Our crews check boiler tube walls from scaffolding, which takes longer than the measuring.
We need a remotely driven magnetic crawler that washes the tubes, films them, reads their wall thickness with an EMAT probe and marks thin places.

1. Walls: steel plate, and tubes of 45 to 65 mm outside diameter, mostly 60; flat, or curved across the tubes to a 1.2 m radius, bulging or hollow. Welds stand up to 3.5 mm. The crew may set it by hand for each wall.
2. Inclines up to 120 degrees, at 4.5 m/min or more, with 40 kg of hose, tether or tools hung on it. It turns on the spot and moves from tube to tube.
3. If power or the radio link fails, it stays where it is. The operator's stop must work without software.
4. At most 27.5 kg, and 550 x 550 mm in plan, to pass furnace doors.
5. It carries our probe, 30 mm in diameter and 44 long, driven by 1.2 kV pulses. The probe stays 1 to 2 mm off the tube's crown, even if the crawler strays 8 mm sideways.
6. Wash water comes at 100 bar through our hose, M22 x 1.5. The jet is aimed by hand.
7. The operator sees ahead, to both sides and behind, and knows where on the wall the crawler is.
8. 48 V battery, to suit our chargers; two hours' work per charge; radio or tether.
9. IP65, with no loose wires outside.
10. 100 a year, at a works cost of at most 14,000 euros without probe and pulser. The maker is a general machine shop that can't pay for dies or moulds and cuts only plain gears.

**Design reasoning**

**What the wall asks for**

I allow 31.5 kg for the crawler, so with 40 kg it weighs 71.5 x 9.81 = 701 N. The worst cases are a vertical climb, a 30 degree overhang, and the step from one tube to the next.

**Holding on**

1. *Magnets in the wheels.* A magnet under the belly must clear a bulge of 9.3 mm and a weld of 3.5. On a hollow wall, which falls away 11.5, it would then hang 24 mm off. A magnetic wheel touches the steel everywhere.

2. *Four wheels, 110 in diameter.* Each has one N50SH ring, 108 x 44 x 6, between two S235 pole rings 27 wide that stand 1 proud of it. Aluminium hubs and discs keep the flux in the rings. I estimate 1,250 N a wheel on plate, 680 N on the crown of a 60 mm tube, 440 N at 15 mm aside and 210 N at 28; a first wheel must confirm this.
   - Vertical, along crowns: friction needed is 701 / (4 x 680) = 0.26. The overhang needs the same: 607 / (2,720 - 351).
   - Peeling, load at the eye 257 off the wall, own weight about 100 off: (392 x 0.257 + 309 x 0.1) / 0.171 = 770 N on the upper pair. The overhang makes it 840 N, against 1,360 N of pull: a margin of 1.6.
   - Between crowns, unladen: 309 / 840 = 0.37. Laden it would be 0.83, which won't hold.

**Torque to all four wheels**

3. *One motor a side, with a chain to the rear wheel.* Driving one pair fails when it is the upper one: peeling leaves it 1,360 - 770 = 590 N of contact force for 701 N of climb, a friction of 1.2. Four motors would work, but a lower wheel may have to do all the work of its side, so each would need the full rating. The chain saves two motors, reducers and brakes.

4. *Rating.* Climbing takes 701 x 0.055 / 2 = 19.3 N m a side. A size 17 strain wave reducer, 100:1, is rated at 24 and 54 peak. The motor's 0.42 N m gives about 29 through it at 70 %. Six class 12.9 M5 screws hold the cup by friction: 6 x 8,000 x 0.15 x 0.0095 = 68 N m. Turning on plate at a friction of 0.5 takes about 37 N m. On a vertical wall the rising side also climbs: 37 + 19 = 56 with 40 kg, above the peak, and about 46 unladen, within it.

5. *Motor in line with the front axle.* A lengthwise motor needs a throated worm wheel, which the shop can't cut. In line, the two motors end 33 mm apart under the chassis. A window in the sheet lets their ends rise when the modules tilt; at full swing 1 mm is left under the box.

6. *Axle.* A crossed roller bearing in the gear case carries it beside the reducer, so the mesh doesn't depend on the side plates. A 6002 carries the outer end. With 420 N of peeling and 350 N of traction, 547 N together, bending at the wheel is 547 x 43 x 66.5 / 109.5 = 14.3 N m, or 84 MPa counting only the 12 mm left under the keyway. Turning on plate is harder: 625 N of side grip at the tread gives 625 x 0.055 x 66.5 / 109.5 = 21 N m, or 123 MPa; traction and chain raise that to about 140. The drive's 37 N m adds shear: with the whole keyed section counted, bending and torque together come to about 140, or 195 at the 56 N m of item 4. Soft 304 yields at about 205, which leaves too little for fatigue and the notches at the keyways' ends: both have to be worked out before release, and a stronger steel chosen if need be.

7. *Chain.* 08B, 50 links, 21 teeth. All the torque at the rear wheel pulls 19.3 / 0.0426 = 453 N. Its rubber blocks run at a radius of 54, beside a tread of 55, so a crown under the chain meets rubber moving at nearly wheel speed. An idler on an eccentric takes up wear.

**Following a curved wall**

8. *Two hinged modules.* At 1.2 m radius the wheels must tilt 8.4 degrees. On a rigid frame a 60 mm tread would lift 8 mm at one edge and lose its pull. The hinges swing 10 degrees each way.

9. *Set by hand, then clamped.* Free hinges would let the body sway. Across a wall, 350 N at the wheels, 124 below the hinge, gives 43 N m, or 490 N at a clamp screw 88 from the axis. An M6 at about 7 kN holds 1,000 N by friction.

**Reading one tube**

10. *Powered lift plus springs.* A carriage on springs alone would need 21 mm of travel between bulge and hollow, and would still drag when changing tubes. A rack lift of 40 mm reaches a crown 17 below the wheels and lifts the rollers 18 above the wall; springs add 12. The worm motor gives 0.5 / 0.009 = 56 N, against 15 N of probe pull and 7 N of weight, and locks itself.

11. *Vee rollers centre the probe.* They take tubes of 38 to 76. The fork floats 10 mm each way on ball bushes. A threaded sleeve sets the probe 1.5 off the crown, and a ramped stainless shoe lifts it over welds.

**Dry electronics and a sure stop**

12. *Sand-cast A356 box and lid.* A die is ruled out. Walls are 4, the floor 5, and sealing faces are milled. A 2 mm cord lies in a groove 1.55 deep.

13. *Chassis of 3 mm stainless sheet,* cut and bent in one piece, with a flat lug at the rear for hose and tether.

14. *Stop.* The receiver's contacts lie in series with the contactor's coil. Losing the receiver's own link or pressing stop cuts the drivers, and the spring brakes close: 0.6 x 100 = 60 N m a side against 19.3.

15. *Leads.* Six sockets under the floor serve drives, odometers, lift and probe. The probe's is a 1.5 kV coaxial type. The lift's leads hang in loops long enough for its stroke, float and side setting.

**How 100 sets a year are made**

- Milled 6061: side plates, ribs, hinge blocks and lugs, camera housings, slider, fork.
- Turned: hubs, discs, gear and motor cases (6061), pole rings (S235), axles (304), rollers and idlers (acetal).
- Laser-cut and bent: chassis, lift bracket (304), battery strap (5052). The tray is cut and stays flat. Shrouds are rolled and welded from 5052 sheet, then anodised.
- Bent rod and tube: rail and lance. The pinion is hobbed and the rack milled, both with plain teeth.
- Nylon powder printing: lift cover and motor lead guards, which so need no moulds.
- Bought: motors, reducers, brakes, magnets, bearings, chains, cameras, battery, radios, drivers, connectors, nozzle and coupler.

**Order of assembly**

1. Fit marker and lift to the chassis.
2. Bolt down the box; fit cameras, drivers, battery and tray; wire it and close the lid.
3. Bolt on the rail.
4. Bond each magnet on its bare hub, let the pole rings down on jacking screws, remove these, and clamp the stack with the discs.
5. Build each module from its inner plate outward. The reducer and motor follow the outer plate, whose bearings need an anvil under the axle.
6. Screw each module on, clamp its quadrant and plug it in.
7. Fit the lance.

For service a module comes off with four M5 screws, one M6 and two plugs.

**Check against the brief**

The model that follows doesn't yet have the changes named in items 2, 4 and 9 and below the list. They all hold up its release, the line in item 2 first, since a fall could kill.

1. Walls: tubes and curves met; the shoe's ramp reaches 4.2 above the crown, against welds of 3.5. On hollow walls the chain's rubber rubs lightly.
2. Incline and payload: against peeling, met on paper on plate and with the crowns of 60 mm tubes under the magnets; pull to be tested, above all on 45 mm tubes, which give less, and grip too, since nothing shows yet that wet, fouled tubes give the friction of 0.26. Where the tube spacing puts the crowns 15 mm aside, the upper pair pulls 880 N against 840 of peeling, which leaves no margin: **missed** there with 40 kg. Speed: 5.3 m/min, met. Turning: **missed** on a vertical plate with 40 kg, at 56 N m against 54, unless the line described below carries the payload in turns too; with it, about 46, to be tested. Changing tubes: unladen it needs a friction of 0.37, or 0.39 on the overhang, to be tested; **missed** with 40 kg. A safety line must be on at all times, to the eye from a winch above that keeps pulling as hard as the payload while the crawler climbs or descends, and locks in a fall or a power failure: on a vertical wall the wheels then carry 701 - 392 = 309 N, as unladen. Its pull on the overhang, its way past whip antennas and lance when the crawler turns, and what a catch puts on eye, rail and chassis, have to be worked out.
3. Loss of power, and the operator's stop: met. If only the command radio fails, the controller has to stop the drives, to be tested. Whether the wheels then hold without slipping depends on the pull in item 2.
4. Mass: **missed**, about 30.6 kg by estimate, of which the wheel sets are 10; the sums above allow 31.5. The shrouds are of aluminium, as stainless steel would add 0.9 kg. Between hinge block and saddle their sheet is only squeezed: three M5 screws at about 5 kN press on some 3,000 mm2, or 5 MPa. I keep the steel of the wheels, since it provides the grip, so 3.1 kg must come off elsewhere: frame and castings, with their strength worked out again. If that falls short, I must ask the buyer whether one module may go through the door by itself: its two wheel sets alone weigh 5 kg, which leaves 25.6 at most. Plan: 483 wide, 507 with both modules fully tilted, and about 500 long, met.
5. Probe: 1.5 mm and 10 mm of float, met; the sleeve is reset for other tube sizes.
6. Water: met by rating; the nozzle is rated at 150 bar. Whether the lance's friction washer holds its aim against the jet is to be tested.
7. Views: four cameras, met. Position: a radio tag and odometers give it; how well they do so between steel walls is to be tested.
8. 48 V, radio and tether socket: met. Chargers: the battery charges through the tether socket and a 5 A fuse, so I must ask the buyer for their plug, voltage and current. Endurance: 576 Wh at about 205 W (124 for a steady climb at half efficiency, 72 for the converter, 10 for the brakes) gives 2.8 h, to be tested.
9. IP65: to be tested. No loose wires: **missed** under the belly, where the leads of drives, odometers, lift and probe hang free; met elsewhere. Those leads must run in flexible conduit fixed to their plugs and at the far ends, its slack for swing, stroke, float and side setting worked out; it adds some mass, and whether it lets the probe float freely is to be tested.
10. Cost: not costed; a priced parts list must be set against the 14,000 euros before release. One drive a side, sand castings and the absence of dies serve it.

Another weak spot is chassis twist when one wheel rides 4 mm high. I estimate 283 MPa at the front corners, which have 12 mm reliefs. That is above the 205 MPa or so at which soft 304 yields, so they may take a small set; a strain test must show how much. This stays open: the corners need wider reliefs or a sheet of higher yield strength, with stress and fatigue worked out again.

design.py (build123d, millimetres) builds the pieces and their assembly, and ends with product, the parts list, where each made piece names the folder of its shop programs. Its other words: bodies: what moves as one, the first standing still; joins: how the copies of a body hold; joints: a tree, each at 0 in the pose drawn; stops: copies that meet at the end of a range; couples: gears, screws, belts and cables; rolls: how it runs on the floor; springs: their two ends; cables: drawn only; order: each copy with the way it comes from, and how far; show: about six seconds of the product at work; along: threaded on before the wire is fixed; carries: the load of its use; yearly: how many are made in a year; spec: the ratings, loads, sizes and flows of such a product; drives: what moves each axis; tools: tool points with their payload. Part 1 of 5:

FILE: design.py
"""Magnetic crawler: washes, films, measures and marks the tube walls of boilers. x across, front at -y, the wall at z = 0."""
import math
from collections import defaultdict
from contextlib import contextmanager
from functools import cache

from build123d import *


UP, DOWN, RIGHT, LEFT, REAR, FRONT = (Vector(v) for v in ((0, 0, 1), (0, 0, -1), (1, 0, 0), (-1, 0, 0), (0, 1, 0), (0, -1, 0)))
LOW = (Align.CENTER, Align.CENTER, Align.MIN)
BOTH = (1, -1)

# Fasteners, by thread
PITCH = {2: 0.4, 3: 0.5, 4: 0.7, 5: 0.8, 6: 1, 8: 1.25}
CLEAR = {2: 2.4, 3: 3.4, 4: 4.5, 5: 5.5, 6: 6.6, 8: 9}
CAP_HEAD = {2: 3.8, 3: 5.5, 4: 7, 5: 8.5, 6: 10}
COUNTERBORE = {3: 6.5, 4: 8, 5: 10}
KEY_FLATS = {2: 1.5, 3: 2.5, 4: 3, 5: 4, 6: 5}
LEAD_IN, PRESS = 0.5, 0.02  # PRESS comes off the seats of pins and outer rings (N7)
K5 = 0.006  # a ground seat stands so much over the bore of its bearing
GASKET, GASKET_GAP = 1, 0.8  # sheet rubber, and its thickness when squeezed
O_CORD, O_SQUEEZED = 1.5, 1.2
BACKLASH = 0.15

# Chain: ISO 606 08B-1 with rubber blocks
CHAIN_PITCH, CHAIN_LINKS, SPROCKET_TEETH = 12.7, 50, 21
CHAIN_ROLLER, CHAIN_INSIDE, CHAIN_WIDE, CHAIN_PLATE, CHAIN_BLOCK = 8.51, 7.75, 17, 11.8, 12
CHAIN_X, CHAIN_SPAN, BLOCK_FOOT, BLOCK_TOP = 208.5, 13.5, 10.2, 6.8  # CHAIN_SPAN: pitches from axle to axle
SPROCKET_R = CHAIN_PITCH / 2 / math.sin(math.pi / SPROCKET_TEETH)
SPROCKET_D, SPROCKET_T, SPROCKET_HUB, SPROCKET_HOLE = 89, 7.2, 28, 14
# An idler lifts the lower run off the wall; turning its eccentric takes up 9 mm of wear
IDLER_D, IDLER_BORE, IDLER_THROW, IDLER_TURN, IDLER_X, IDLER_FLATS, IDLER_HEAD = 30, 18, 4, 30, 195, 22, 4

# Wheels: each pulls about 1250 N on plate; on a tube of 60, 680 N with the crown under its magnet, 440 N with it 15 aside and 210 N at 28 aside.
# So the full payload rides on plate or along the crowns, and the robot changes tubes unladen. The treads have a fine straight knurl
WHEEL_D, WHEEL_X = 110, 157
AXLE_Z = WHEEL_D / 2
AXLE_Y = CHAIN_SPAN * CHAIN_PITCH / 2
POLE_W, MAGNET_W, MAGNET_D, DISC_T, DISC_D = 27, 6, 108, 3.5, 107
POLE_RIM, POLE_WEB, MAGNET_BORE, DISC_SPIGOT = (2.5, 5), (2, 10), 44, 2.5  # rim and web thicken toward each other, as the flux gathers
GLUE_LINE, JACK_R = 0.2, 36  # three jacking screws let each pole ring down on the magnet
HUB_D, HUB_PILOT, HUB_SCREW_R = MAGNET_BORE - 0.15, 24, 17.5  # the hub centres magnet and pole rings
STACK = 2 * POLE_W + MAGNET_W
DISH, DISH_R = 8.5, 50  # the inboard disc is dished over the shaft seal
HUB_X, HUB_L = WHEEL_X - STACK / 2 - DISC_T + DISH, STACK + 2 * DISC_T - DISH
HUB_SCREWS = [(HUB_SCREW_R * math.cos(math.radians(a)), HUB_SCREW_R * math.sin(math.radians(a))) for a in (60, 180, 300)]
AXLE_D, KEY, KEY_L, KEY_SEAT, KEY_HUB = 15, 5, 25, 3, 2.3  # DIN 6885 key 5 x 5
CLIP_GROOVE, CLIP_SLOT, SPACER_D = 14.3, 1.1, 20  # DIN 471 circlip 15 x 1
END_PLAY = 0.2  # of wheel and sprocket between shoulder and circlip
B6002, B6003, B6800, B696 = (15, 32, 9, 20.4), (17, 35, 10, 22.8), (10, 19, 5, 12.9), (6, 15, 5, 8.9)  # bore, outside, width, inner ring

# Module frame
PLATE_T, INNER_X, OUTER_X, OUTER_R = 6, 122, 219, 52  # the faces toward the wheels
INNER_R, BOSS_D, BOSS_H, SHOULDER = 42, 48, 12, 2.5
OUTER_FOOT, BELLY, BELLY_HALF = 47, 37, (48, 76)  # lower edges below the axles, so that the plates clear the tubes' crowns
PANEL_H, PANEL_R, PANEL_FROM = 12, 29, 17
RIB_T, RIB_HALF, RIB_NECK, RIB_LOW, RIB_DOWEL, DOWEL_D, DOWEL_L = 24, 33, 15, 22, 8, 4, 16
DOWEL_SLOT = 5, 4.02  # one dowel locates each plate in a reamed hole, the other clocks it in a slot
SADDLE_X, SADDLE_HALF, SADDLE_T, SADDLE_SCREWS = (126, 199), 50, 10, (158, 185)
LEAD_CLIPS, CLIP_RISE, CLIP_OFF = [(8, 12), (65, 12)], 9, 3  # the odometer's lead along the rib
SHROUD_T, SHROUD_R, SHROUD_IN, SHROUD_WRAP = 1.5, 60, 125, 78
SHROUD_OUT = OUTER_X + PANEL_H
SHROUD_Z = AXLE_Z + SHROUD_R
CHEEK_FOOT, CHEEK_TOE = 33, 116  # lower edge below the axles, and its half length
CHEEK_UPPER, CHEEK_LOWER = [(y, 22.5) for y in (38, 64, 93)], [(y, -20) for y in (24, 54, 79)]
ODOMETER_L, ODOMETER_Y, ODOMETER_H, ODOMETER_EAR, ODOMETER_SCREW = 25, (-6, 16), 9, 4, (16.5, 11)
ODOMETER_D, SENSE_MAGNET = 7, (6, 3)

# Wheel drive on each front axle: frameless motor 50 x 14, thin brake and strain wave reducer 17-100, packed with 10 g of its grease
REDUCTION, SPLINE_D, SPLINE_W, SPLINE_PCD, TEETH_D = 100, 60, 6.5, 54, 43.18
CUP_L, CUP_BOSS, CUP_BOSS_T, CUP_BORE, CUP_PCD, CUP_RING_T = 21.4, 27.2, 3.6, 11, 19, 2
CUP_DOWEL, CUP_DOWEL_PCD, CUP_DOWEL_IN = (3, 8), 21, 4.5  # six M5 of class 12.9 at 8 kN hold 68 N m by friction, and two dowels take up the play
WAVE_HUB, WAVE_L, WAVE_BORE, WAVE_GRUB = 18.8, 11.1, 8, 8.8
STATOR_D, STATOR_L, STATOR_BORE, WINDING, WINDING_D, HALL_T, ROTOR_BORE, ROTOR_L, AIR_GAP = 50, 14, 35, 4, 46.8, 1.2, 26, 18, 0.6
BRAKE_D, BRAKE_L, BRAKE_PCD, BRAKE_SEAT, SHAFT_FLAT, SHAFT_TAP = 48, 14, 38, (8, 3), 3.5, 9  # its screws' bonded seals lie in counterbores
CASE_D, CASE_RIM, CASE_JOINT, CASE_PCD, CASE_RIM_PCD = 74, 76, 3.5, 66, 69
CASE_BORE, CASE_WAIST, CASE_FLANGE = 47, 54, 10.5
MOTOR_D, MOTOR_FLANGE, MOTOR_FLAT, GLAND_FLAT, END_PCD, END_T, END_SPIGOT, GREASE_TURN = 62, 11.5, 30, 20, 56.6, 2.5, 4.5, -15
END_RING, END_GROOVE, END_LAND = 47.5, 2, 1  # an O-ring lies in a groove of the end shield's spigot
RING_LEAD, RING_LEAD_ANGLE = 1.3, 18  # it is greased, and enters the motor case over a lead-in with honed edges (ISO 3601-2)
NOSE_BOSS, TROUGH = 25, 3  # the front coil ends lie in a trough round the nose bearing
# A crossed roller bearing in the gear case keeps axle and flexspline true to the circular spline; the inner plate clamps its split outer ring through a shim
OUTPUT, OUTPUT_ROLLERS, OUTPUT_SUNK, OUTPUT_RELIEF, NIP = (30, 55, 10), (42.1, 3.8), 7, 45, 0.03  # bore, outside, width; rollers' circle and size
SHIM_T, SHIM_LEAD = 0.2, 0.3  # DIN 988 shim ring 45 x 55, chosen for each bearing so that NIP is left, and its seat's lead-in
OUTPUT_GROOVE, OUTPUT_SLOT, OUTPUT_LAND, COLLAR, AXLE_HEAD = 28.6, 1.6, 2.1, (34, 2), 21  # DIN 471 circlip 30 x 1.5
SHAFT_SEAL, SEAL_BOSS, SEAL_LIP = (20, 35, 7), (50, 9), (28, 1)  # DIN 3760 AS, in a boss of the inner plate
# A guard shuts the wiring room between coils and brake off from rotor and shaft, and seats the three plugs
WIRING_ROOM, GUARD_T, GUARD_WALL, GUARD_BORE, GUARD_FENCE, GUARD_NOTCH, PRINT_PLAY = 7, 1.2, 1.8, 10, 2, (19, 9), 0.25
MOTOR_PLUGS, MOTOR_PLUG_H = {"Phase plug": (18, 11, 14), "Hall plug": (11, 9, -11.8), "Brake plug": (11, 5, -20)}, 5.5  # length, width and place across

# Module hinges
HINGE_X, HINGE_Z, KNUCKLE_R, KNUCKLE_HALF = 157, 124, 8, 36.9
HINGE_SWING, HINGE_PIN = 10, 10
BUSH_D, BUSH_L, BUSH_FLANGE, LUG_Y, LUG_T = 12, 12, 15, 38, 12
LUG_HEEL, LUG_TOE, LUG_SCREWS = 30, 9, (-26, -16)
LOCK_AT, LOCK_FOOT, LOCK_T, LOCK_X, LOCK_Z, LOCK_ARM = (86, 72), 8, 6, 68, (48, 94), 62  # a screw clamps each module's quadrant to the chassis
QUADRANT_D, QUADRANT_PCD = 70, 59
PAD_OUT, PAD_REAR, PAD_H, CAP_AT, CAP_D, CAP_H = 29, 17, 12, (22, -13), 26, 5  # from the hinge's axis
FOOT_IN, FOOT_H, FOOT_SCREWS = 20, 4, [(-14, s * 22) for s in BOTH]
KEEPER_W, KEEPER_L, KEEPER_FOOT, KEEPER_STEP, KEEPER_BEVEL = 13, 22, 2.5, (4, 1.5), 1.5
PAD_STEP = (17, 1.5)  # the pad's front face steps back
KEEPER_SCREWS = [(PAD_OUT + 9, CAP_AT[1] + s * 15.5) for s in BOTH]

# Chassis and rail
SHEET, CHASSIS_Z, CHASSIS_L, WEB_X, WING_Z, WING_X, WING_L, WING_R = 3, 109, 286, 116, 133, 162, 144, 11
CHASSIS_WINDOWS = [(-82, 82, -104, -68), (-59, 59, -56, -28), (-82, 82, -134, -116), (-44, 90, 58, 113), (-30, 30, 2, 36)]
WING_RELIEF, RELIEF_FLANK = (12, 6), 30  # radii, front and rear, where the wings leave the floor: the frame twists there when one wheel rides high
TAB_R, TAB_IN, TAB_NECK, TAB_SHOULDER, TAB_FLANK = 11, 44, 5, 10, 30  # tabs for the hinges' locks, whose roots reach from TAB_IN to the chassis's sides
TOW_Y, TOW_R, TOW_HOLE = 158, 12, 10  # the shackle of hose and tether pulls on a flat lug, in the plane of the sheet
ROD_D, HOOP_X, HOOP_Y, HOOP_Z, HOOP_R, HOOP_THREAD = 8, 149, 61, 230, 20, 11
HOOP_FOOT, RAIL_FOOT_D, RAIL_FOOT_H = WING_Z - 9, 14, 7
BAR_X, BAR_Z, BAR_W, BAR_T, BAR_HOLE = 150.5, 211, 14, 5, 40
STRAP_W, STRAP_T, STRAP_Z = 76, 4, 227
EYE_PAD, EYE_SCREW, EYE_D, EYE_WIRE, EYE_H = 47, 17, 31, 6, 26.5

# Box and lid
BOX_Z = CHASSIS_Z + SHEET
BOX_X, BOX_Y, BOX_H, BOX_CORNER, BOX_DRAFT = 114, 142, 58, 10, 1.5
WALL, FLOOR_T = 4, 5
FLANGE_T, FLANGE_R, LID_SCREW = 5, 6, (114, 141)
LID_SCREWS = [(s * LID_SCREW[0], t * LID_SCREW[1]) for s in BOTH for t in BOTH]
LID_Z = BOX_Z + BOX_H
SEAL_D, SEAL_W, SEAL_DEEP, SEAL_R = 2, 2.5, 1.55, 8  # round cord in a groove, inside the screws
LID_H, LID_DRAFT, LID_BOSS, LID_RIB, LID_RIB_W = 33, 3, 2, 39, 16
PAD_SIDE, PAD_END = BOX_X + 1, BOX_Y + 1  # machined flats on the walls
KNOCKOUT = (91, 33, 17)
BUTTON_Y, GAUGE_AT, GAUGE_CUT = -103, (40, 105), (54, 18)
GAUGE_SUNK, GAUGE_D, GAUGE_WALL, GAUGE_RIM = 1.4, 13, 5, 2.5  # its catches grip a machined pad
GAUGE_GASKET, GAUGE_GAP = 1.5, 1  # closed-cell EPDM foam, soft enough for the catches, and its thickness when squeezed
PORT_Z, REAR_PORTS = 37, {"switch": (-62, 16), "fuse": (-88, 12), "tether": (62, 16), "vent": (88, 12)}
AERIAL_Z, LONG_X, LONG_REACH, LONG_H, LONG_SPLAY, SHORT_Y, SHORT_REACH, SHORT_H = 187, 87, 30, 154, 4, 108, 27, 53
N_TYPE, SMA, TNC = (15.875, 1.058), (6.35, 0.706), (11.113, 0.907)  # 5/8-24 UNEF, 1/4-36 UNS and 7/16-28 UNEF
AERIAL_SOCKETS = {"N": (N_TYPE, 16, 22, 19, 16), "SMA": (SMA, 6.5, 13, 9.5, 6.5)}  # thread, hole, flange, flats and O-ring
AERIAL_SPOT, AERIAL_TAIL, AERIAL_NOSE, AERIAL_NUT = 1.5, 8, (3, 11), 3  # each flange seals on a spot face, drawn tight by a nut inside

# Inside the box
FLOOR_Z = BOX_Z + FLOOR_T
BOX_SCREWS = [(s * 99, t * 127) for s in BOTH for t in BOTH]
SPOT_D, SPOT_DEEP = 12, 1.6  # seats of the bonded seals
FLOOR_BOSS = {3: (9, 3, 4.8), 4: (10, 6, 7.1)}  # what stands on the floor is screwed into blind bosses; by thread: diameter, height, depth of thread
UNIT_Z, BOSS_Z = (FLOOR_Z + FLOOR_BOSS[m][1] for m in (3, 4))
HEAT_PAD = 46, 60, 3.5  # leads each driver's heat into the floor
FLOOR_PORTS = {  # sockets under the floor: places, thread, pitch, flats, nose, and the plug's body, drop and arm
    "Drive": ([(s * 46, -42) for s in BOTH], 16, 1.5, 19, 15, (19, 26, 29)),
    "Probe": ([(14, -42)], 12, 1, 16, TNC[0], (15, 26, 29)),
    "Signal": ([(-14, -42)], 16, 1.5, 19, 12, (15, 26, 29)),
    "Odometer": ([(s * 70, -24) for s in BOTH], 8, 1, 11, 8, (10, 19, 18)),
}
PORT_TAIL, PORT_NOSE = 10, (3, 11)
BATTERY, BATTERY_Y, FOAM, FOAM_SQUEEZED = (200, 120, 68), 48, 3, 2.1
TIE_W, TIE_T, TIE_FOOT = 56, 1.5, 16  # the battery's strap
TIE_SCREWS = [(s * 18, BATTERY_Y + t * (BATTERY[1] / 2 + 11.5)) for s in BOTH for t in BOTH]
POST_H, POSTS = 24, [(s * x, y) for s in BOTH for x, y in ((18, -126), (95, -29))]
TRAY_T, TRAY_X, TRAY_Y, TRAY_SLOT, TRAY_NOTCH = 3, 104, (-132, -21), (-24, 24, -116, -60), (-34, 34, -31, -11)
TRAY_Z = BOSS_Z + POST_H
TRAY_TOP = TRAY_Z + TRAY_T
BOARD, BOARD_T, BOARD_AT, BOARD_POST = (74, 94), 1.6, (-65, -83), 6
SOCKETS = {  # on the controller board: place, turn, JST series and poles
    "supply": (19, 41.5, 0, "VH", 2), "contactor": (7, 41.5, 0, "XH", 2), "drivers": (-6, 41.5, 0, "ZH", 3), "radio": (-20, 41.5, 0, "PH", 4),
    "right odometer": (32, -29, 90, "PH", 3), "left odometer": (32, -17, 90, "PH", 3), "marker": (32, -6, 90, "XH", 2), "lift": (32, 4, 90, "XA", 2),
    "counter": (32, 15, 90, "XH", 3), "end switches": (32, 28.5, 90, "XH", 4),
    "thickness": (19, -41.5, 0, "XH", 5), "button": (5, -41.5, 0, "ZH", 2), "lamps": (-6, -41.5, 0, "PH", 2), "tag": (-32, 27, 90, "ZH", 4),
}
BOARD_HOLES = [(s * (BOARD[0] / 2 - 4.5), t * (BOARD[1] / 2 - 4.5)) for s in BOTH for t in BOTH]
EAR = 4  # from a unit's case to its screws
UNITS = {  # case, places, turn
    "Motor driver": ((68, 50, 24), [(79, -78), (-79, -78)], 90),
    "Radio": ((44, 20, 18), [(62, 124)], 0),
    "Position tag": ((44, 20, 14), [(-62, 124)], 0),
    "EMAT module": ((48, 70, 28), [(66, -98)], 90),
    "Converter": ((54, 28, 20), [(66, -48)], 0),
    "Contactor": ((32, 22, 24), [(0, -45)], 0),
    "Stop receiver": ((44, 24, 13), [(0, -105)], 0),
    "Charge guard": ((36, 18, 12), [(0, -74)], 0),
}
UNIT_SOCKETS = {  # middle, the way that it faces, width and height
    "Motor driver": [*[((x, s * 25, z), REAR * s, w, h) for s in BOTH for x, z, w, h in ((-22.5, 16.2, 12, 13), (26, 12, 7, 6))], ((34, 0, 13), RIGHT, 40, 11)],
    "Radio": [((0, 0, 18), UP, 40.5, 18.4), ((22, -3, 13), RIGHT, 6, 6)],
    "Position tag": [((0, 0, 14), UP, 39, 13)],
    "EMAT module": [((-19, 35, 22), REAR, 5, 5), ((18, 35, 18), REAR, 6, 6)],
    "Converter": [((-18, 6, 20), UP, 8, 6), ((-4, -8, 20), UP, 8, 6), ((14, 14, 12), REAR, 8, 6)],
    "Contactor": [((0, 3, 24), UP, 23, 6), ((0, 11, 17), REAR, 23, 6), ((-16, 7, 19), LEFT, 4, 6)],
    "Stop receiver": [((-22, 0, 8), LEFT, 18, 6), ((22, 0, 8), RIGHT, 18, 6)],
    "Charge guard": [((18, 0, 7.5), RIGHT, 13, 6)],
}
ON_FLOOR, ON_TRAY = ("Motor driver", "Radio", "Position tag", "Stop receiver", "Charge guard"), ("EMAT module", "Converter", "Contactor")

# Front camera; its pieces lie with z forward and y up about the dome's axis
CAMERA_Z, CAMERA_FACE, CAMERA_W, CAMERA_H, CAMERA_D, CAMERA_R = 145, -210, 132, 94, 44, 7
CAMERA_WALL, CAMERA_ROOM, CAMERA_SCREWS = 9, (120, 86, 16), [(s * 60.5, t * 41.5) for s in BOTH for t in BOTH]
BACK_T, NECK_Y, NECK_EAR, EAR_T = 4, (-30, 16), 79, 4
NECK_L = -CAMERA_FACE - PAD_END - CAMERA_D - GASKET_GAP
NECK_SCREWS = [(s * 72.5, y) for s in BOTH for y in (9, -20)]
NECK_LEAD, NECK_LEAD_D = -9, 10
LAMPS, LAMP_D, LAMP_SUNK = [(s * 43.5, t * 30) for s in BOTH for t in BOTH], 16, 4
DOME_R, DOME_NECK, DOME_Z, COLLAR_R, COLLAR_H, PAN, TILT = 39, 35, 27, 39, 7, 20, 38
DOME_SEAT, DOME_CUP = -6, 54
DOME_SCREWS = [(31.5 * math.cos(math.radians(a)), 31.5 * math.sin(math.radians(a))) for a in (90, 210, 330)]

# Panoramic cameras; their pieces lie with z out from the wall and y up from the bracket's foot
SIDE_Z, SIDE_W, SIDE_FOOT, SIDE_OFF, SIDE_D, SIDE_H = 137, 76, 17, 8, 21, 53
POD_W, POD_Y, POD_D, POD_STEPS = 72, (6, 39), 26, ((60, 44), (46, 54))
SIDE_SCREWS, SIDE_LEAD, SIDE_LEAD_D = [(s * 32, 11) for s in BOTH], 11.5, 6  # the camera's plug of 5 x 3 passes
POD_SCREWS, POD_ROOM, POD_WALL = [(s * 30.5, y) for s in BOTH for y in (19, 33)], (50, 27, 6), 4
POD_GROOVE, POD_GROOVES = 1.5, (47, 51)
POD_EYE = sum(POD_Y) / 2

# Lance and its clamp; the jaws lie with x along them and y along the lever's stud
AIM, JAW_TURN, JAW_T, JAW_MID = 9.5, 17, 20, (24.25, 13.25)
JAW_PIVOT, JAW_SEAT, BARREL_Y, BARREL_D, PIVOT_D, TONGUE = (-17.5, 0.5), (17.5, 3), 13, 9, 4, 9.6
LEVER_L, LEVER_TURN = 40, 102
WASHER_T, THICK_WASHER, SPRING_WASHER, THIN_NUT, AIM_TAP, AIM_STUD = 1, 1.6, 1.2, 2.5, 10.5, 25
INLET_D, INLET_L, INLET_M = 18, 41, 22  # M22 x 1.5 pressure washer hose
INLET_FLATS, INLET_HEX = 16, 6
G14, G14_PITCH = 13.157, 1.337  # ISO 228 G1/4
TUBE_D, TUBE_WALL, TUBE_BACK, TUBE_BEND, TUBE_R, TUBE_ROLL, TUBE_NOSE, TUBE_THREAD = 10, 2, 119, 26, 30, 26, 33, 10
COUPLER_L, PLUG_L, NOZZLE_L, NOZZLE_D = 34, 8, 85, 33

# Probe lift, tube counter and marker
# Fully down, the rollers find the crown of a 60 mm tube 17 below the wheels: 13.7 for the hinges' full swing, and 4 for a tube that is set back
LIFT, FLOAT, SPRUNG, LIFT_Y, CROSS = 40, 10, 12, 30, 42  # slots let the lift be set CROSS to the right, for walls whose middle tube lies aside
BRACKET_X, BRACKET_LOW, BRACKET_TOP, BRACKET_WING, BRACKET_SCREWS = 47, 21.5, 44, 32, [(s * 40, -36) for s in BOTH]
COUNTER, COUNTER_AT, COUNTER_HOLES = (32, 20, 12), (8, 37), [(s * 12.7, 6) for s in BOTH]
COVER_T, COVER_Y, COVER_TOP, COVER_SILL, COVER_SCREWS = 2.5, 20.5, 102, 23, [(s * 39, 27) for s in BOTH]
RAIL_X, RAIL_Z, RAIL_L, RAIL_HOLES, RAIL_H = -14, 66, 80, (-25, 0, 25), 13  # miniature rail, size 12
RUNNER_Z, RUNNER_SCREWS = 88, [(s * 10, t * 7.5) for s in BOTH for t in BOTH]
PINION_X, PINION_Z, PINION_TEETH, PINION_W, PINION_HUB = 28, 65, 18, 6, 6  # module 1
LIFT_MOTOR_SCREWS = [(x, s * 9) for x in (-25, 8) for s in BOTH]
RACK_X, RACK_Z, RACK_T, RACK_SCREWS = 9, (61.5, 108.5), 8, (68, 100)
SLIDER_T, SLIDER_Z, SLIDER_X, SLIDER_EAR, SLIDER_FLAG = 6, (62, CHASSIS_Z), 38, 6, 6
FLOAT_RODS, FLOAT_Z, FLOAT_BUSH, GUIDE_BUSH = (29, 44), 76, (6, 12, 19), (8, 15, 24)  # LM6UU and LM8UU on hardened shafts
POTTED = 0.2  # the float bushes' seats are so much wider, and their glue sets with the rods in place
FORK_Z, FORK_X, FORK_WIDE, FORK_GAP, GUIDE_SEAT, SPRING_AHEAD = (64, 88), 22, 43, 23, (14, 2), 15
PROBE_Y, PROBE_D, PROBE_L, GUIDE_X = 77, 30, 44, 33
PROBE_DROP = 5.2  # below the rollers' axes: 1.5 off the crown of a 60 mm tube; the sleeve sets it for other tubes and for plate
DECK, DECK_Z, DECK_SCREWS, SPOUT_Y = (80, 50, 8), 44, [(s * 22.5, t * 20) for s in BOTH for t in BOTH], 48
SLEEVE_M, SLEEVE_L, RING_D, RING_H, TOMMY = 36, 45, 44, 6, 3
SHOE_D, SHOE_RAMP, SHOE_PROUD, SHOE_LIP, SHOE_SEAT = 47, 22, 0.3, 2.5, (34, 5.5)  # the shoe rides up over welds of 4
SIDE_PLATE, ARCH, ROLLER_Y, ROLLER_Z, ROLLER_PIN = (76, 7), (15, 9), 31, 29, 4
ROLLER_D, ROLLER_WAIST, ROLLER_VEE = 22, 10, (2.5, 16)  # the vee takes tubes of 38 to 76
RUNNER_L, STOP_X, STOP_FLATS = 34.7, -24, 5.5
SWITCH_X, SWITCH_GAP, SWITCH_HEAD = -38, 0.7, 4.8
END_SWITCHES = [(SWITCH_X, SLIDER_Z[1] - LIFT + 2), (SWITCH_X, SLIDER_Z[0] - 2)]  # the slider uncovers one at each end of its stroke
LANDED, LANDING_Y, LANDING_HOLES = 6, 68, (10, 18)  # a switch on the fork stops the lift once the springs have given LANDED, wherever the wall lies
CAN_D, CAN_X, CAN_Y, CAN_CLIP, VALVE_EAR = 35, -76, (32, 110), 60, (16, 5)
CAN_Z = CHASSIS_Z - 1 - CAN_D / 2 - 3


def frame(origin, normal, x=None):
    """A place whose z points along normal."""
    normal = Vector(normal)
    return Location(Plane(origin, x_dir=x or (REAR if abs(normal.X) > 0.9 else RIGHT), z_dir=normal))


def at(spots, z=0):
    return [Vector(x, y, z) for x, y in spots]


def drill(mouths, way, d, depth, lead_in=0):
    with Locations(*[frame(mouth, way) for mouth in mouths]):
        Cylinder(d / 2, depth, align=LOW, mode=Mode.SUBTRACT)
        if lead_in:
            Cone(d / 2 + lead_in, d / 2, lead_in, align=LOW, mode=Mode.SUBTRACT)


def tap_blind(mouths, way, m, depth):
    drill(mouths, way, m, depth)
    drill(mouths, way, m - PITCH[m], depth + 2 * PITCH[m])


def countersink(mouths, way, m, depth):
    """For ISO 10642 screws."""
    drill(mouths, way, CLEAR[m], depth, lead_in=(2.24 * m - CLEAR[m]) / 2)


def counterbore(mouths, way, m, depth, sunk):
    drill(mouths, way, CLEAR[m], depth)
    drill(mouths, way, COUNTERBORE[m], sunk)


def block(x, y, z, mode=Mode.ADD):
    with Locations((sum(x) / 2, sum(y) / 2, sum(z) / 2)):
        Box(abs(x[1] - x[0]), abs(y[1] - y[0]), abs(z[1] - z[0]), mode=mode)


def disc(d, z0, z1, mode=Mode.ADD, centre=(0, 0)):
    with Locations((*centre, min(z0, z1))):
        Cylinder(d / 2, abs(z1 - z0), align=LOW, mode=mode)


def outline(points, plane=Plane.XY):
    """A face through (x, y) corners; a third number rounds that corner."""
    with BuildSketch() as sketch:
        Polygon(*[p[:2] for p in points], align=None)
        for x, y, r in (p for p in points if len(p) == 3):
            fillet(sketch.vertices().sort_by_distance((x, y, 0))[0], r)
    face = sketch.face()
    return plane * (face if face.normal_at().Z > 0 else -face)


def panel(x0, x1, y0, y1, r, z=0):
    return outline([(x0, y0, r), (x1, y0, r), (x1, y1, r), (x0, y1, r)], Plane.XY.offset(z))


def turn(section, mode=Mode.ADD):
    """Revolves a half section of (radius, z) about z."""
    revolve(outline(section, Plane.XZ), Axis.Z, mode=mode)


def hexagon(flats, z0, z1, mode=Mode.ADD):
    r = flats / math.sqrt(3)
    extrude(outline([(r * math.cos(k * math.pi / 3), r * math.sin(k * math.pi / 3)) for k in range(6)], Plane.XY.offset(z0)), z1 - z0, dir=UP, mode=mode)


def folded(path, t, plane):
    """The section of a sheet of thickness t, bent at right angles with an inside radius of t, along its middle line."""
    points = [Vector(*p) for p in path]
    ways = [(b - a).normalized() for a, b in zip(points, points[1:])]
    normals = [Vector(-w.Y, w.X) for w in ways]
    sides = []
    for s in BOTH:
        side = [points[0] + normals[0] * (s * t / 2), *(p + (a + b) * (s * t / 2) for p, a, b in zip(points[1:], normals, normals[1:])), points[-1] + normals[-1] * (s * t / 2)]
        radii = [(), *((t if a.cross(b).Z * s > 0 else 2 * t,) for a, b in zip(ways, ways[1:])), ()]
        sides += [(p.X, p.Y, *r) for p, r in zip(side, radii)][::s]
    return outline(sides, plane)


def keyway(bore, width, deep, z0, z1):
    block((0, bore / 2 + deep), (-width / 2, width / 2), (z0, z1), Mode.SUBTRACT)


def spun(point, angle):
    p = Vector(*point).rotate(Axis.Z, angle)
    return p.X, p.Y


def pitch_circle(d, count, first=0):
    return [spun((d / 2, 0), first + 360 * k / count) for k in range(count)]


def gear_outline(module, teeth):
    """Involute teeth of 20 degrees, one of them centred on +x."""
    pitch, angle = module * teeth / 2, math.radians(20)
    base, tip, root = pitch * math.cos(angle), pitch + module, pitch - 1.25 * module
    involute = lambda a: math.tan(a) - a
    half = lambda r: (math.pi * module / 2 - BACKLASH) / (2 * pitch) + involute(angle) - involute(math.acos(min(base / r, 1)))
    polar = lambda r, a: Vector(r * math.cos(a), r * math.sin(a))
    start, edges = max(base, root + 0.3 * module), []
    for k in range(teeth):
        a, step = 2 * math.pi * k / teeth, 2 * math.pi / teeth
        rise, fall = ([polar(r, a + s * half(r)) for r in (start, (start + tip) / 2, tip)] for s in (-1, 1))
        foot = half(start) + 0.1 * module / root
        edges += [Edge.make_line(polar(root, a - foot), rise[0]), Edge.make_three_point_arc(*rise), Edge.make_three_point_arc(rise[2], polar(tip, a), fall[2]), Edge.make_three_point_arc(*fall[::-1]),
                  Edge.make_line(fall[0], polar(root, a + foot)), Edge.make_three_point_arc(polar(root, a + foot), polar(root, a + step / 2), polar(root, a + step - foot))]
    return Face(Wire(edges))


# Wheels and axles: z runs outward along the axle, keyways lie at +x

TREAD_R = WHEEL_D / 2
MOUTH_R, ROOT_R = (TREAD_R - rim for rim in POLE_RIM)
POLE_SECTION = [(MAGNET_BORE / 2 + 0.5, 0), (TREAD_R - 0.5, 0), (TREAD_R, 0.5), (TREAD_R, POLE_W - 0.5), (TREAD_R - 0.5, POLE_W), (MOUTH_R + 0.4, POLE_W), (MOUTH_R, POLE_W - 0.4), (MOUTH_R, POLE_W - 4),
                (ROOT_R, POLE_WEB[1]), (MAGNET_BORE / 2, POLE_WEB[0]), (MAGNET_BORE / 2, 0.5)]
SPIGOT_R = MOUTH_R - 0.04
DISC_SECTION = [(HUB_PILOT / 2, 0), (DISC_D / 2 - 0.5, 0), (DISC_D / 2, 0.5), (DISC_D / 2, DISC_T - GLUE_LINE), (SPIGOT_R, DISC_T - GLUE_LINE), (SPIGOT_R, DISC_T + DISC_SPIGOT - 0.5), (SPIGOT_R - 0.5, DISC_T + DISC_SPIGOT),
                (SPIGOT_R - 2, DISC_T + DISC_SPIGOT), (SPIGOT_R - 2, DISC_T), (HUB_PILOT / 2, DISC_T)]
DISHED_SECTION = [(HUB_PILOT / 2, 0), (DISH_R - 2, 0), (DISH_R, -DISH), *[(r, z - DISH) for r, z in DISC_SECTION[1:6]], (DISH_R, DISC_T), (HUB_PILOT / 2, DISC_T)]
PILOT_R, SLIP_R = HUB_PILOT / 2 - 0.02, AXLE_D / 2 + 0.015
HUB_SECTION = [(SLIP_R + LEAD_IN, 0), (PILOT_R - 0.5, 0), (PILOT_R, 0.5), (PILOT_R, DISC_T), (HUB_D / 2 - 1, DISC_T), (HUB_D / 2, DISC_T + 1), (HUB_D / 2, HUB_L - DISC_T - 1),
               (HUB_D / 2 - 1, HUB_L - DISC_T), (PILOT_R, HUB_L - DISC_T), (PILOT_R, HUB_L - 0.5), (PILOT_R - 0.5, HUB_L), (SLIP_R + LEAD_IN, HUB_L), (SLIP_R, HUB_L - LEAD_IN), (SLIP_R, LEAD_IN)]
SPROCKET_X = HUB_X + HUB_L
SPROCKET_L = OUTER_X - CLIP_SLOT - END_PLAY - SPROCKET_X
TEETH_Z = CHAIN_X - SPROCKET_X - SPROCKET_T / 2, CHAIN_X - SPROCKET_X + SPROCKET_T / 2
SPROCKET_SECTION = [(SLIP_R + LEAD_IN, 0), (SPROCKET_HUB / 2, 0), (SPROCKET_HUB / 2, TEETH_Z[0]), (SPROCKET_D / 2 - 4, TEETH_Z[0]), (SPROCKET_D / 2, TEETH_Z[0] + 1.2), (SPROCKET_D / 2, TEETH_Z[1] - 1.2),
                    (SPROCKET_D / 2 - 4, TEETH_Z[1]), (SPROCKET_HUB / 2, TEETH_Z[1]), (SPROCKET_HUB / 2, SPROCKET_L), (SLIP_R + LEAD_IN, SPROCKET_L), (SLIP_R, SPROCKET_L - LEAD_IN), (SLIP_R, LEAD_IN)]
# An axle's z is the distance from the robot's middle
OUTER_CLIP, AXLE_END, HEAD_X = OUTER_X - CLIP_SLOT, OUTER_X + B6002[2], INNER_X - B6003[2]
OUTPUT_X = INNER_X - PLATE_T - OUTPUT_SUNK
CUP_X, OUTPUT_CLIP = OUTPUT_X - COLLAR[1] - 1, OUTPUT_X + OUTPUT[2]
SEAT_R, INNER_SEAT_R, OUTPUT_SEAT_R, TRACK_R, CUP_PILOT_R = (AXLE_D + K5) / 2, (B6003[0] + K5) / 2, (OUTPUT[0] + K5) / 2, SHAFT_SEAL[0] / 2, (CUP_BORE - K5) / 2
WHEEL_KEYS = WHEEL_X, SPROCKET_X + SPROCKET_L / 2 - 1
AXLE_TIP = [(SEAT_R, OUTER_CLIP), (CLIP_GROOVE / 2, OUTER_CLIP), (CLIP_GROOVE / 2, OUTER_X), (SEAT_R, OUTER_X), (SEAT_R, AXLE_END - 0.6), (SEAT_R - 0.6, AXLE_END)]
TRACK_X = OUTPUT_CLIP + OUTPUT_SLOT + OUTPUT_LAND
FRONT_AXLE_SECTION = [(0, CUP_X - 3), (CUP_PILOT_R - 0.5, CUP_X - 3), (CUP_PILOT_R, CUP_X - 2.5), (CUP_PILOT_R, CUP_X), (CUP_BOSS / 2, CUP_X), (CUP_BOSS / 2, CUP_X + 1), (COLLAR[0] / 2, CUP_X + 1), (COLLAR[0] / 2, OUTPUT_X),
                      (OUTPUT_SEAT_R, OUTPUT_X), (OUTPUT_SEAT_R, OUTPUT_CLIP), (OUTPUT_GROOVE / 2, OUTPUT_CLIP), (OUTPUT_GROOVE / 2, OUTPUT_CLIP + OUTPUT_SLOT), (OUTPUT_SEAT_R, OUTPUT_CLIP + OUTPUT_SLOT),
                      (OUTPUT_SEAT_R, TRACK_X - 0.4), (OUTPUT_SEAT_R - 0.4, TRACK_X), (TRACK_R, TRACK_X), (TRACK_R, HUB_X - 1.2), (TRACK_R - 0.5, HUB_X), (SEAT_R, HUB_X), *AXLE_TIP, (0, AXLE_END)]
MAGNET_SEAT = SENSE_MAGNET[0] / 2 + 0.05, AXLE_END - SENSE_MAGNET[1]
REAR_AXLE_SECTION = [(0, HEAD_X - 3), (AXLE_HEAD / 2 - 0.5, HEAD_X - 3), (AXLE_HEAD / 2, HEAD_X - 2.5), (AXLE_HEAD / 2, HEAD_X), (INNER_SEAT_R, HEAD_X), (INNER_SEAT_R, INNER_X - 1), (INNER_SEAT_R - 0.5, INNER_X - 0.5),
                     (SEAT_R, INNER_X - 0.5), *AXLE_TIP, (MAGNET_SEAT[0], AXLE_END), MAGNET_SEAT, (0, MAGNET_SEAT[1])]
CUP_SCREWS, CUP_DOWELS, JACK_SCREWS = pitch_circle(CUP_PCD, 6), pitch_circle(CUP_DOWEL_PCD, 2, 90), pitch_circle(2 * JACK_R, 3)


@cache
def make_pole_ring():
    with BuildPart() as ring:
        turn(POLE_SECTION)
        drill(at(JACK_SCREWS), UP, 5, POLE_W)
    return ring.part


@cache
def make_wheel_disc():
    with BuildPart() as plate:
        turn(DISC_SECTION)
        countersink(at(HUB_SCREWS), UP, 4, DISC_T)
    return plate.part


@cache
def make_dished_disc():
    with BuildPart() as plate:
        turn(DISHED_SECTION)
        countersink(at(HUB_SCREWS), UP, 4, DISC_T)
    return plate.part


@cache
def make_wheel_hub():
    with BuildPart() as hub:
        turn(HUB_SECTION)
        keyway(AXLE_D, KEY + 0.02, KEY_HUB, 0, HUB_L)
        tap_blind(at(HUB_SCREWS, DISC_T), UP, 4, 10)
        tap_blind(at(HUB_SCREWS, HUB_L - DISC_T), DOWN, 4, 10)
    return hub.part


def tooth_gap():
    """The room for one roller, to ISO 606, centred on +x."""
    seat, flank, span = 0.505 * CHAIN_ROLLER + 0.05, 0.12 * CHAIN_ROLLER * (SPROCKET_TEETH + 2), math.radians(70 - 45 / SPROCKET_TEETH)
    centre = Vector(SPROCKET_R - (seat + flank) * math.cos(span), (seat + flank) * math.sin(span))
    end, on, tip = (centre + Vector(math.cos(span - a), -math.sin(span - a)) * flank for a in (0, 0.1, 0.2))
    flip = lambda p: Vector(p.X, -p.Y)
    far = [Vector(SPROCKET_D / 2 + 1, s * tip.Y) for s in (-1, 1)]
    return Face(Wire([Edge.make_three_point_arc(end, (SPROCKET_R - seat, 0, 0), flip(end)), Edge.make_three_point_arc(flip(end), flip(on), flip(tip)),
                      *Wire.make_polygon([flip(tip), *far, tip], close=False).edges(), Edge.make_three_point_arc(tip, on, end)]))


@cache
def make_sprocket():
    with BuildPart() as sprocket:
        turn(SPROCKET_SECTION)
        extrude([Rot(0, 0, 360 * k / SPROCKET_TEETH) * tooth_gap() for k in range(SPROCKET_TEETH)], SPROCKET_L, dir=UP, mode=Mode.SUBTRACT)
        drill(at([spun((25.5, 0), 360 * k / 7) for k in range(7)]), UP, SPROCKET_HOLE, SPROCKET_L)
        keyway(AXLE_D, KEY + 0.02, KEY_HUB, 0, SPROCKET_L)
    return sprocket.part


def axle(section):
    with BuildPart() as shaft:
        turn(section)
        with BuildSketch(Plane.YZ.offset(AXLE_D / 2 - KEY_SEAT)):
            with Locations(*[(0, z) for z in WHEEL_KEYS]):
                SlotOverall(KEY_L + 0.2, KEY, rotation=90)
        extrude(amount=KEY, mode=Mode.SUBTRACT)
    return shaft.part


@cache
def make_front_axle():
    with BuildPart() as shaft:
        add(axle(FRONT_AXLE_SECTION))
        tap_blind(at(CUP_SCREWS, CUP_X), UP, 5, 10)
        drill(at(CUP_DOWELS, CUP_X), UP, CUP_DOWEL[0] - PRESS, CUP_DOWEL_IN + 1)
    return shaft.part


@cache
def make_rear_axle():
    return axle(REAR_AXLE_SECTION)


IDLER_AT = Vector(0, -RIB_LOW) + Vector(0, -IDLER_THROW).rotate(Axis.Z, IDLER_TURN)
IDLER_L = OUTER_X - IDLER_X
ECCENTRIC_R, ECCENTRIC_RIM = IDLER_BORE / 2 - 0.05, IDLER_FLATS / 2 + 1.5
ECCENTRIC_SECTION = [(0, 0), (ECCENTRIC_RIM, 0), (ECCENTRIC_RIM, IDLER_HEAD), (ECCENTRIC_R, IDLER_HEAD), (ECCENTRIC_R, IDLER_L - 0.5), (ECCENTRIC_R - 0.5, IDLER_L), (0, IDLER_L)]
IDLER_SECTION = [(IDLER_BORE / 2, IDLER_HEAD + 0.2), (IDLER_D / 2 - 1, IDLER_HEAD + 0.2), (IDLER_D / 2, IDLER_HEAD + 1.2), (IDLER_D / 2, IDLER_L - 1.2), (IDLER_D / 2 - 1, IDLER_L - 0.2), (IDLER_BORE / 2, IDLER_L - 0.2)]


@cache
def make_eccentric():
    """The screw lies at +y; an open spanner reaches the flats from below."""
    with BuildPart() as eccentric:
        turn(ECCENTRIC_SECTION)
        for s in BOTH:
            block((s * IDLER_FLATS / 2, s * IDLER_FLATS), (-IDLER_FLATS, IDLER_FLATS), (0, IDLER_HEAD), Mode.SUBTRACT)
        drill([(0, IDLER_THROW, 0)], UP, CLEAR[6], IDLER_L)
    return eccentric.part


@cache
def make_idler():
    with BuildPart() as idler:
        turn(IDLER_SECTION)
    return idler.part


def chain_pins():
    """Clockwise from the top of the sprocket at -x: upper run, sprocket, rise, idler, fall, sprocket."""
    back = math.hypot(IDLER_D / 2 + 0.05 + CHAIN_BLOCK, CHAIN_PITCH / 2)
    tooth, bend = 360 / SPROCKET_TEETH, 2 * math.degrees(math.asin(CHAIN_PITCH / 2 / back))
    on = lambda centre, r, angle: centre + Vector(0, r).rotate(Axis.Z, angle)
    first, second = Vector(-AXLE_Y, 0), Vector(AXLE_Y, 0)
    fall, rise = (math.degrees(math.asin((SPROCKET_R + back) / (c - IDLER_AT).length) + math.atan(IDLER_AT.Y / abs(c.X - IDLER_AT.X))) for c in (first, second))
    arc = lambda centre, r, a, b, each: (abs(b - a) / each, lambda t: on(centre, r, a + (b - a) * t))
    run = lambda p, q: ((q - p).length / CHAIN_PITCH, lambda t: p + (q - p) * t)
    stretches = [run(on(first, SPROCKET_R, 0), on(second, SPROCKET_R, 0)), arc(second, SPROCKET_R, 0, -180 - rise, tooth), run(on(second, SPROCKET_R, -180 - rise), on(IDLER_AT, back, -rise)),
                 arc(IDLER_AT, back, -rise, fall, bend), run(on(IDLER_AT, back, fall), on(first, SPROCKET_R, 180 + fall)), arc(first, SPROCKET_R, 180 + fall, 0, tooth)]
    spare, pins, start = CHAIN_LINKS - sum(n for n, _ in stretches), [], 0
    for k, (n, point) in enumerate(stretches):
        n += spare / 2 * (k in (2, 4))
        pins += [point((i - start) / n) for i in range(len(pins), min(math.ceil(start + n), CHAIN_LINKS))]
        start += n
    return pins


@cache
def make_chain():
    """Closed, round two sprockets on the x axis and over the idler."""
    pins, ledge = chain_pins(), (BLOCK_FOOT - BLOCK_TOP) / 2
    links = [Location((p + q) / 2, (0, 0, math.degrees(math.atan2(q.Y - p.Y, q.X - p.X)))) for p, q in zip(pins, pins[1:] + pins[:1])]
    with BuildPart() as rubber:
        with Locations(frame((0, CHAIN_PLATE / 2 - 1, 0), REAR)):
            Wedge(BLOCK_FOOT, CHAIN_BLOCK - CHAIN_PLATE / 2 + 1, CHAIN_WIDE + 0.6, ledge, 2.2, BLOCK_FOOT - ledge, CHAIN_WIDE - 1.6, rotation=(90, 0, 0), align=(Align.CENTER, Align.MIN, Align.CENTER))
    with BuildPart() as chain:
        for some, z0, z1 in ((links[::2], CHAIN_INSIDE / 2, CHAIN_INSIDE / 2 + 2), (links[1::2], CHAIN_INSIDE / 2 + 2.2, CHAIN_WIDE / 2 - 0.7)):
            for z in (z0, -z1):
                with BuildSketch(Plane.XY.offset(z)):
                    with Locations(*some):
                        SlotCenterToCenter(CHAIN_PITCH, CHAIN_PLATE)
                extrude(amount=z1 - z0)
        with Locations(*pins):
            Cylinder(CHAIN_ROLLER / 2, CHAIN_WIDE - 2)
        with Locations(*links):
            add(rubber.part)
    return chain.part


# Module frame: the plates lie with x along the robot, y up from the axles and z away from the wheels

AXLES = [(s * AXLE_Y, 0) for s in BOTH]
RIB_SCREWS, RIB_DOWELS = [(0, RIB_HALF - RIB_NECK / 2), (0, -RIB_LOW)], [(s * RIB_DOWEL, RIB_HALF - RIB_NECK / 2) for s in BOTH]
CASE_SCREWS, QUADRANT_SCREWS = pitch_circle(CASE_PCD, 8, 22.5), pitch_circle(QUADRANT_PCD, 4, 45)
SADDLE_Z = SHROUD_Z - SHROUD_T - SADDLE_T
CHEEK_SCREWS = [*CHEEK_UPPER, *[(-y, z) for y, z in CHEEK_UPPER], *CHEEK_LOWER]
ODOMETER_SCREWS = [(s * ODOMETER_SCREW[0], ODOMETER_SCREW[1]) for s in BOTH]


def either_way(spots):
    return [(s * x, y) for x, y in spots for s in BOTH]


def plate_blank(r, foot):
    """Round at the axles, and arched between them."""
    end = AXLE_Y + r
    under = [(-end, -foot), (-BELLY_HALF[1], -foot, 30), (-BELLY_HALF[0], -BELLY, 30), (BELLY_HALF[0], -BELLY, 30), (BELLY_HALF[1], -foot, 30), (end, -foot), (end, -2 * r), (-end, -2 * r)]
    with BuildSketch(mode=Mode.PRIVATE) as blank:
        SlotCenterToCenter(2 * AXLE_Y, 2 * r)
        add(outline(under), mode=Mode.SUBTRACT)
    return blank.face()


def dowel_slot():
    with BuildSketch(mode=Mode.PRIVATE) as slot:
        with Locations(RIB_DOWELS[1]):
            SlotOverall(*DOWEL_SLOT)
    return slot.face()


def plate_holes(axles, height, size):
    drill(at(axles), UP, size[1] - 2 * SHOULDER, height)
    drill(at(axles), UP, size[1] - PRESS, size[2], LEAD_IN)
    drill(at(RIB_SCREWS), UP, CLEAR[6], PLATE_T)
    drill(at(RIB_DOWELS[:1]), UP, DOWEL_D, PLATE_T)
    extrude(dowel_slot(), PLATE_T, dir=UP, mode=Mode.SUBTRACT)

@cache
def make_inner_plate():
    """The right one: the drive lies at +x, the quadrant at -x."""
    front, rear = AXLES
    relief = PLATE_T - LEAD_IN
    with BuildPart() as plate:
        extrude(plate_blank(INNER_R, INNER_R - 1), PLATE_T, dir=UP)
        disc(BOSS_D - 0.04, 0, BOSS_H, centre=rear)
        chamfer(plate.edges().group_by(Axis.Z)[-1], LEAD_IN)
        plate_holes([rear], BOSS_H, B6003)
        countersink(at([(x - AXLE_Y, y) for x, y in QUADRANT_SCREWS]), UP, 5, PLATE_T)
        disc(SEAL_BOSS[0], -SEAL_BOSS[1], 0, centre=front)
        for d, depth in ((OUTPUT[1] + 4, O_SQUEEZED), (OUTPUT_RELIEF, relief), (SEAL_LIP[0], PLATE_T + SEAL_BOSS[1])):
            drill(at([front], PLATE_T), DOWN, d, depth)
        drill(at([front], PLATE_T - O_SQUEEZED), DOWN, OUTPUT[1], OUTPUT[2] - OUTPUT_SUNK + SHIM_T - O_SQUEEZED, SHIM_LEAD)
        drill(at([front], PLATE_T - relief), DOWN, SHAFT_SEAL[1], PLATE_T - relief + SEAL_BOSS[1] - SEAL_LIP[1], LEAD_IN)
        countersink(at([(x + AXLE_Y, y) for x, y in CASE_SCREWS]), UP, 4, PLATE_T)
        for s in BOTH:
            extrude(panel(*sorted((s * (RIB_T / 2 + 1), s * 48)), -20, 30, 7), PLATE_T, mode=Mode.SUBTRACT)
    return plate.part


@cache
def make_inner_plate_left():
    with BuildPart() as plate:
        add(mirror(make_inner_plate(), Plane.YZ, mode=Mode.PRIVATE))
    return plate.part


@cache
def make_outer_plate():
    with BuildPart() as plate:
        extrude(plate_blank(OUTER_R, OUTER_FOOT), PLATE_T, dir=UP)
        for s in BOTH:  # raised panels carry the bearings and the cheek
            ends = [(s * PANEL_FROM, 4), (s * (AXLE_Y + PANEL_R), PANEL_R - 0.01)]
            extrude(outline([(x, t * PANEL_R, r) for t, row in ((-1, ends), (1, ends[::-1])) for x, r in row]), PANEL_H)
            window = [(RIB_T / 2 + 1, -12, 4), (56, -12, 7), (56, 12, 7), (30, 12, 4), (30, 25, 4), (RIB_T / 2 + 1, 25, 4)]
            extrude(outline([(s * x, y, r) for x, y, r in window]), PANEL_H, mode=Mode.SUBTRACT)
            block((s * 50, s * AXLE_Y), (-4, 4), (B6002[2], PANEL_H), Mode.SUBTRACT)  # way for the odometer's lead
        plate_holes(AXLES, PANEL_H, B6002)
        tap_blind(at(either_way(CHEEK_UPPER + CHEEK_LOWER), PANEL_H), DOWN, 4, 8)
        tap_blind(at(either_way([(AXLE_Y + x, y) for x, y in ODOMETER_SCREWS]), PANEL_H), DOWN, 3, 7)
    return plate.part


@cache
def make_cross_rib():
    """x from the inner plate, y up from the axles; its neck passes between the chain's runs, and the eccentric carries on its foot."""
    span, foot, top, neck = OUTER_X - INNER_X, IDLER_X - INNER_X, SADDLE_Z - AXLE_Z, RIB_HALF - RIB_NECK
    head = SADDLE_X[0] + 8 - INNER_X
    with BuildPart() as rib:
        extrude(outline([(0, -RIB_LOW - 8), (foot, -RIB_LOW - 8), (foot, neck, 6.5), (span, neck), (span, RIB_HALF), (foot, RIB_HALF, 7), (foot, top), (head, top), (head, RIB_HALF, 7), (0, RIB_HALF)],
                        Plane.XY.offset(-RIB_T / 2)), RIB_T)
        extrude(panel(16, foot - 16, -20, 30, 9, -RIB_T / 2), RIB_T, mode=Mode.SUBTRACT)
        for ends, way in (((0, 0), RIGHT), ((span, foot), LEFT)):
            tap_blind([(x, y, 0) for x, (_, y) in zip(ends, RIB_SCREWS)], way, 6, 12)
            drill([(ends[0], y, z) for z, y in RIB_DOWELS], way, DOWEL_D - PRESS, DOWEL_L - PLATE_T)
        tap_blind([(x - INNER_X, top, 0) for x in SADDLE_SCREWS], FRONT, 5, 12)
        for s in BOTH:
            tap_blind(at(LEAD_CLIPS, s * RIB_T / 2), DOWN * s, 3, 6)
    return rib.part


@cache
def make_saddle():
    """Backs the shroud under the hinge and its stops. The hinge's axis lies over x = 0."""
    with BuildPart() as saddle:
        extrude(panel(SADDLE_X[0] - HINGE_X, SADDLE_X[1] - HINGE_X, -SADDLE_HALF, SADDLE_HALF, 2), SADDLE_T)
        countersink([(x - HINGE_X, 0, SADDLE_T) for x in SADDLE_SCREWS], DOWN, 5, SADDLE_T)
        drill(at([*FOOT_SCREWS, CAP_AT]), UP, 5, SADDLE_T)
        drill(at(KEEPER_SCREWS), UP, 3, SADDLE_T)
    return saddle.part


def nose(side, r, angle):
    return side * (AXLE_Y + r * math.sin(math.radians(angle))), r * math.cos(math.radians(angle))


@cache
def make_shroud():
    """The hinge's axis lies over x = 0, the axles at z = 0."""
    inside = SHROUD_R - SHROUD_T
    with BuildPart() as shroud:
        with BuildSketch(Plane.YZ.offset(SHROUD_IN - HINGE_X)):
            with BuildLine():
                for r in (SHROUD_R, inside):
                    Line(nose(-1, r, 0), nose(1, r, 0))
                    for s in BOTH:
                        ThreePointArc(*[nose(s, r, a) for a in (0, SHROUD_WRAP / 2, SHROUD_WRAP)])
                for s in BOTH:
                    Line(nose(s, SHROUD_R, SHROUD_WRAP), nose(s, inside, SHROUD_WRAP))
            make_face()
        extrude(amount=SHROUD_OUT - SHROUD_IN, dir=RIGHT)
        drill(at([*FOOT_SCREWS, CAP_AT], SHROUD_R), DOWN, CLEAR[5], SHROUD_T)
        drill(at(KEEPER_SCREWS, SHROUD_R), DOWN, CLEAR[3], SHROUD_T)
    return shroud.part


@cache
def make_cheek():
    """x points to the rear."""
    with BuildPart() as cheek:
        with BuildSketch():
            with BuildLine():
                Line(nose(-1, SHROUD_R, 0), nose(1, SHROUD_R, 0))
                for s in BOTH:
                    ThreePointArc(*[nose(s, SHROUD_R, a) for a in (0, SHROUD_WRAP / 2, SHROUD_WRAP)])
                FilletPolyline(nose(-1, SHROUD_R, SHROUD_WRAP), (-CHEEK_TOE, -CHEEK_FOOT), (CHEEK_TOE, -CHEEK_FOOT), nose(1, SHROUD_R, SHROUD_WRAP), radius=25)
            make_face()
        extrude(amount=SHROUD_T, dir=UP)
        drill([(AXLE_Y, 0, 0)], UP, ODOMETER_D + 1, SHROUD_T)
        drill(at(CHEEK_SCREWS), UP, CLEAR[4], SHROUD_T)
        drill(at([(AXLE_Y + x, y) for x, y in ODOMETER_SCREWS]), UP, CLEAR[3], SHROUD_T)
    return cheek.part


@cache
def make_odometer_cover():
    with BuildPart() as cover:
        extrude(panel(-ODOMETER_SCREW[0] - 4.5, ODOMETER_SCREW[0] + 4.5, ODOMETER_SCREW[1] - 5, ODOMETER_Y[1], 3), ODOMETER_EAR)
        extrude(panel(-ODOMETER_L / 2, ODOMETER_L / 2, *ODOMETER_Y, 3), ODOMETER_H)
        fillet([e for e in cover.edges().filter_by(Axis.Z) if abs(abs(e.center().X) - ODOMETER_L / 2) + abs(e.center().Y - ODOMETER_SCREW[1] + 5) < 0.01], 3.2)
        extrude(panel(2 - ODOMETER_L / 2, ODOMETER_L / 2 - 2, ODOMETER_Y[0] + 2, ODOMETER_Y[1] - 2, 2.5), ODOMETER_H - 2, mode=Mode.SUBTRACT)
        drill(at(ODOMETER_SCREWS), UP, CLEAR[3], ODOMETER_EAR)
    return cover.part


# Wheel drive: z runs inward along the front axle from the circular spline's seat, the motor's cable leaves at +x

SPLINE_X = CUP_X - CUP_L
CASE_FOOT = SPLINE_X - INNER_X + PLATE_T
SPLINE_SCREWS, RIM_SCREWS = pitch_circle(SPLINE_PCD, 12), pitch_circle(CASE_RIM_PCD, 6, 30)
END_SCREWS, BRAKE_SCREWS = pitch_circle(END_PCD, 4, 45), pitch_circle(BRAKE_PCD, 3)
NOSE_BEARING = WAVE_L + 1.5
NOSE_TOP = NOSE_BEARING + B6800[2]
STATOR_Z = ROTOR_Z = NOSE_TOP - TROUGH + 1 + WINDING  # the rotor stands out at the rear, under the Hall sensors
COIL_END = STATOR_Z + STATOR_L + WINDING + HALL_T
GUARD_Z = COIL_END + 0.3 + GUARD_T
BRAKE_Z = GUARD_Z + WIRING_ROOM
END_Z = BRAKE_Z + BRAKE_L
MOTOR_END, GLAND_Z = END_Z + END_SPIGOT, GUARD_Z + WIRING_ROOM / 2
SPLINE_SEAT, OUTPUT_SEAT, OUTPUT_FLOOR = SPLINE_D / 2 + 0.005, (OUTPUT[1] - PRESS / 2) / 2, CASE_FOOT + OUTPUT_SUNK - NIP
WAIST_Z = CASE_FOOT + CASE_FLANGE, -CASE_FLANGE + 1
CASE_SECTION = [(OUTPUT_SEAT + 0.4, CASE_FOOT), (CASE_D / 2 - 0.5, CASE_FOOT), (CASE_D / 2, CASE_FOOT + 0.5), (CASE_D / 2, WAIST_Z[0]), (CASE_WAIST / 2, WAIST_Z[0]), (CASE_WAIST / 2, WAIST_Z[1]), (CASE_RIM / 2, WAIST_Z[1]),
                (CASE_RIM / 2, CASE_JOINT - 0.5), (CASE_RIM / 2 - 0.5, CASE_JOINT), (SPLINE_D / 2 + 2, CASE_JOINT), (SPLINE_D / 2 + 2, CASE_JOINT - O_SQUEEZED), (SPLINE_D / 2 + 0.3, CASE_JOINT - O_SQUEEZED),
                (SPLINE_SEAT, CASE_JOINT - O_SQUEEZED - 0.3), (SPLINE_SEAT, 0), (CASE_BORE / 2, 0), (CASE_BORE / 2, OUTPUT_FLOOR), (OUTPUT_SEAT, OUTPUT_FLOOR), (OUTPUT_SEAT, CASE_FOOT + 0.4)]
STATOR_SEAT, NOSE_SEAT = STATOR_D / 2 + 0.025, (B6800[1] - PRESS / 2) / 2  # K7, since the thin ring has little play to give
COIL_ROOM = WINDING_D + 2
MOTOR_MOUTH = STATOR_SEAT + RING_LEAD * math.tan(math.radians(RING_LEAD_ANGLE))
RING_ROOT, RING_GROOVE = STATOR_SEAT - O_SQUEEZED, (END_Z + END_LAND, END_Z + END_LAND + END_GROOVE)
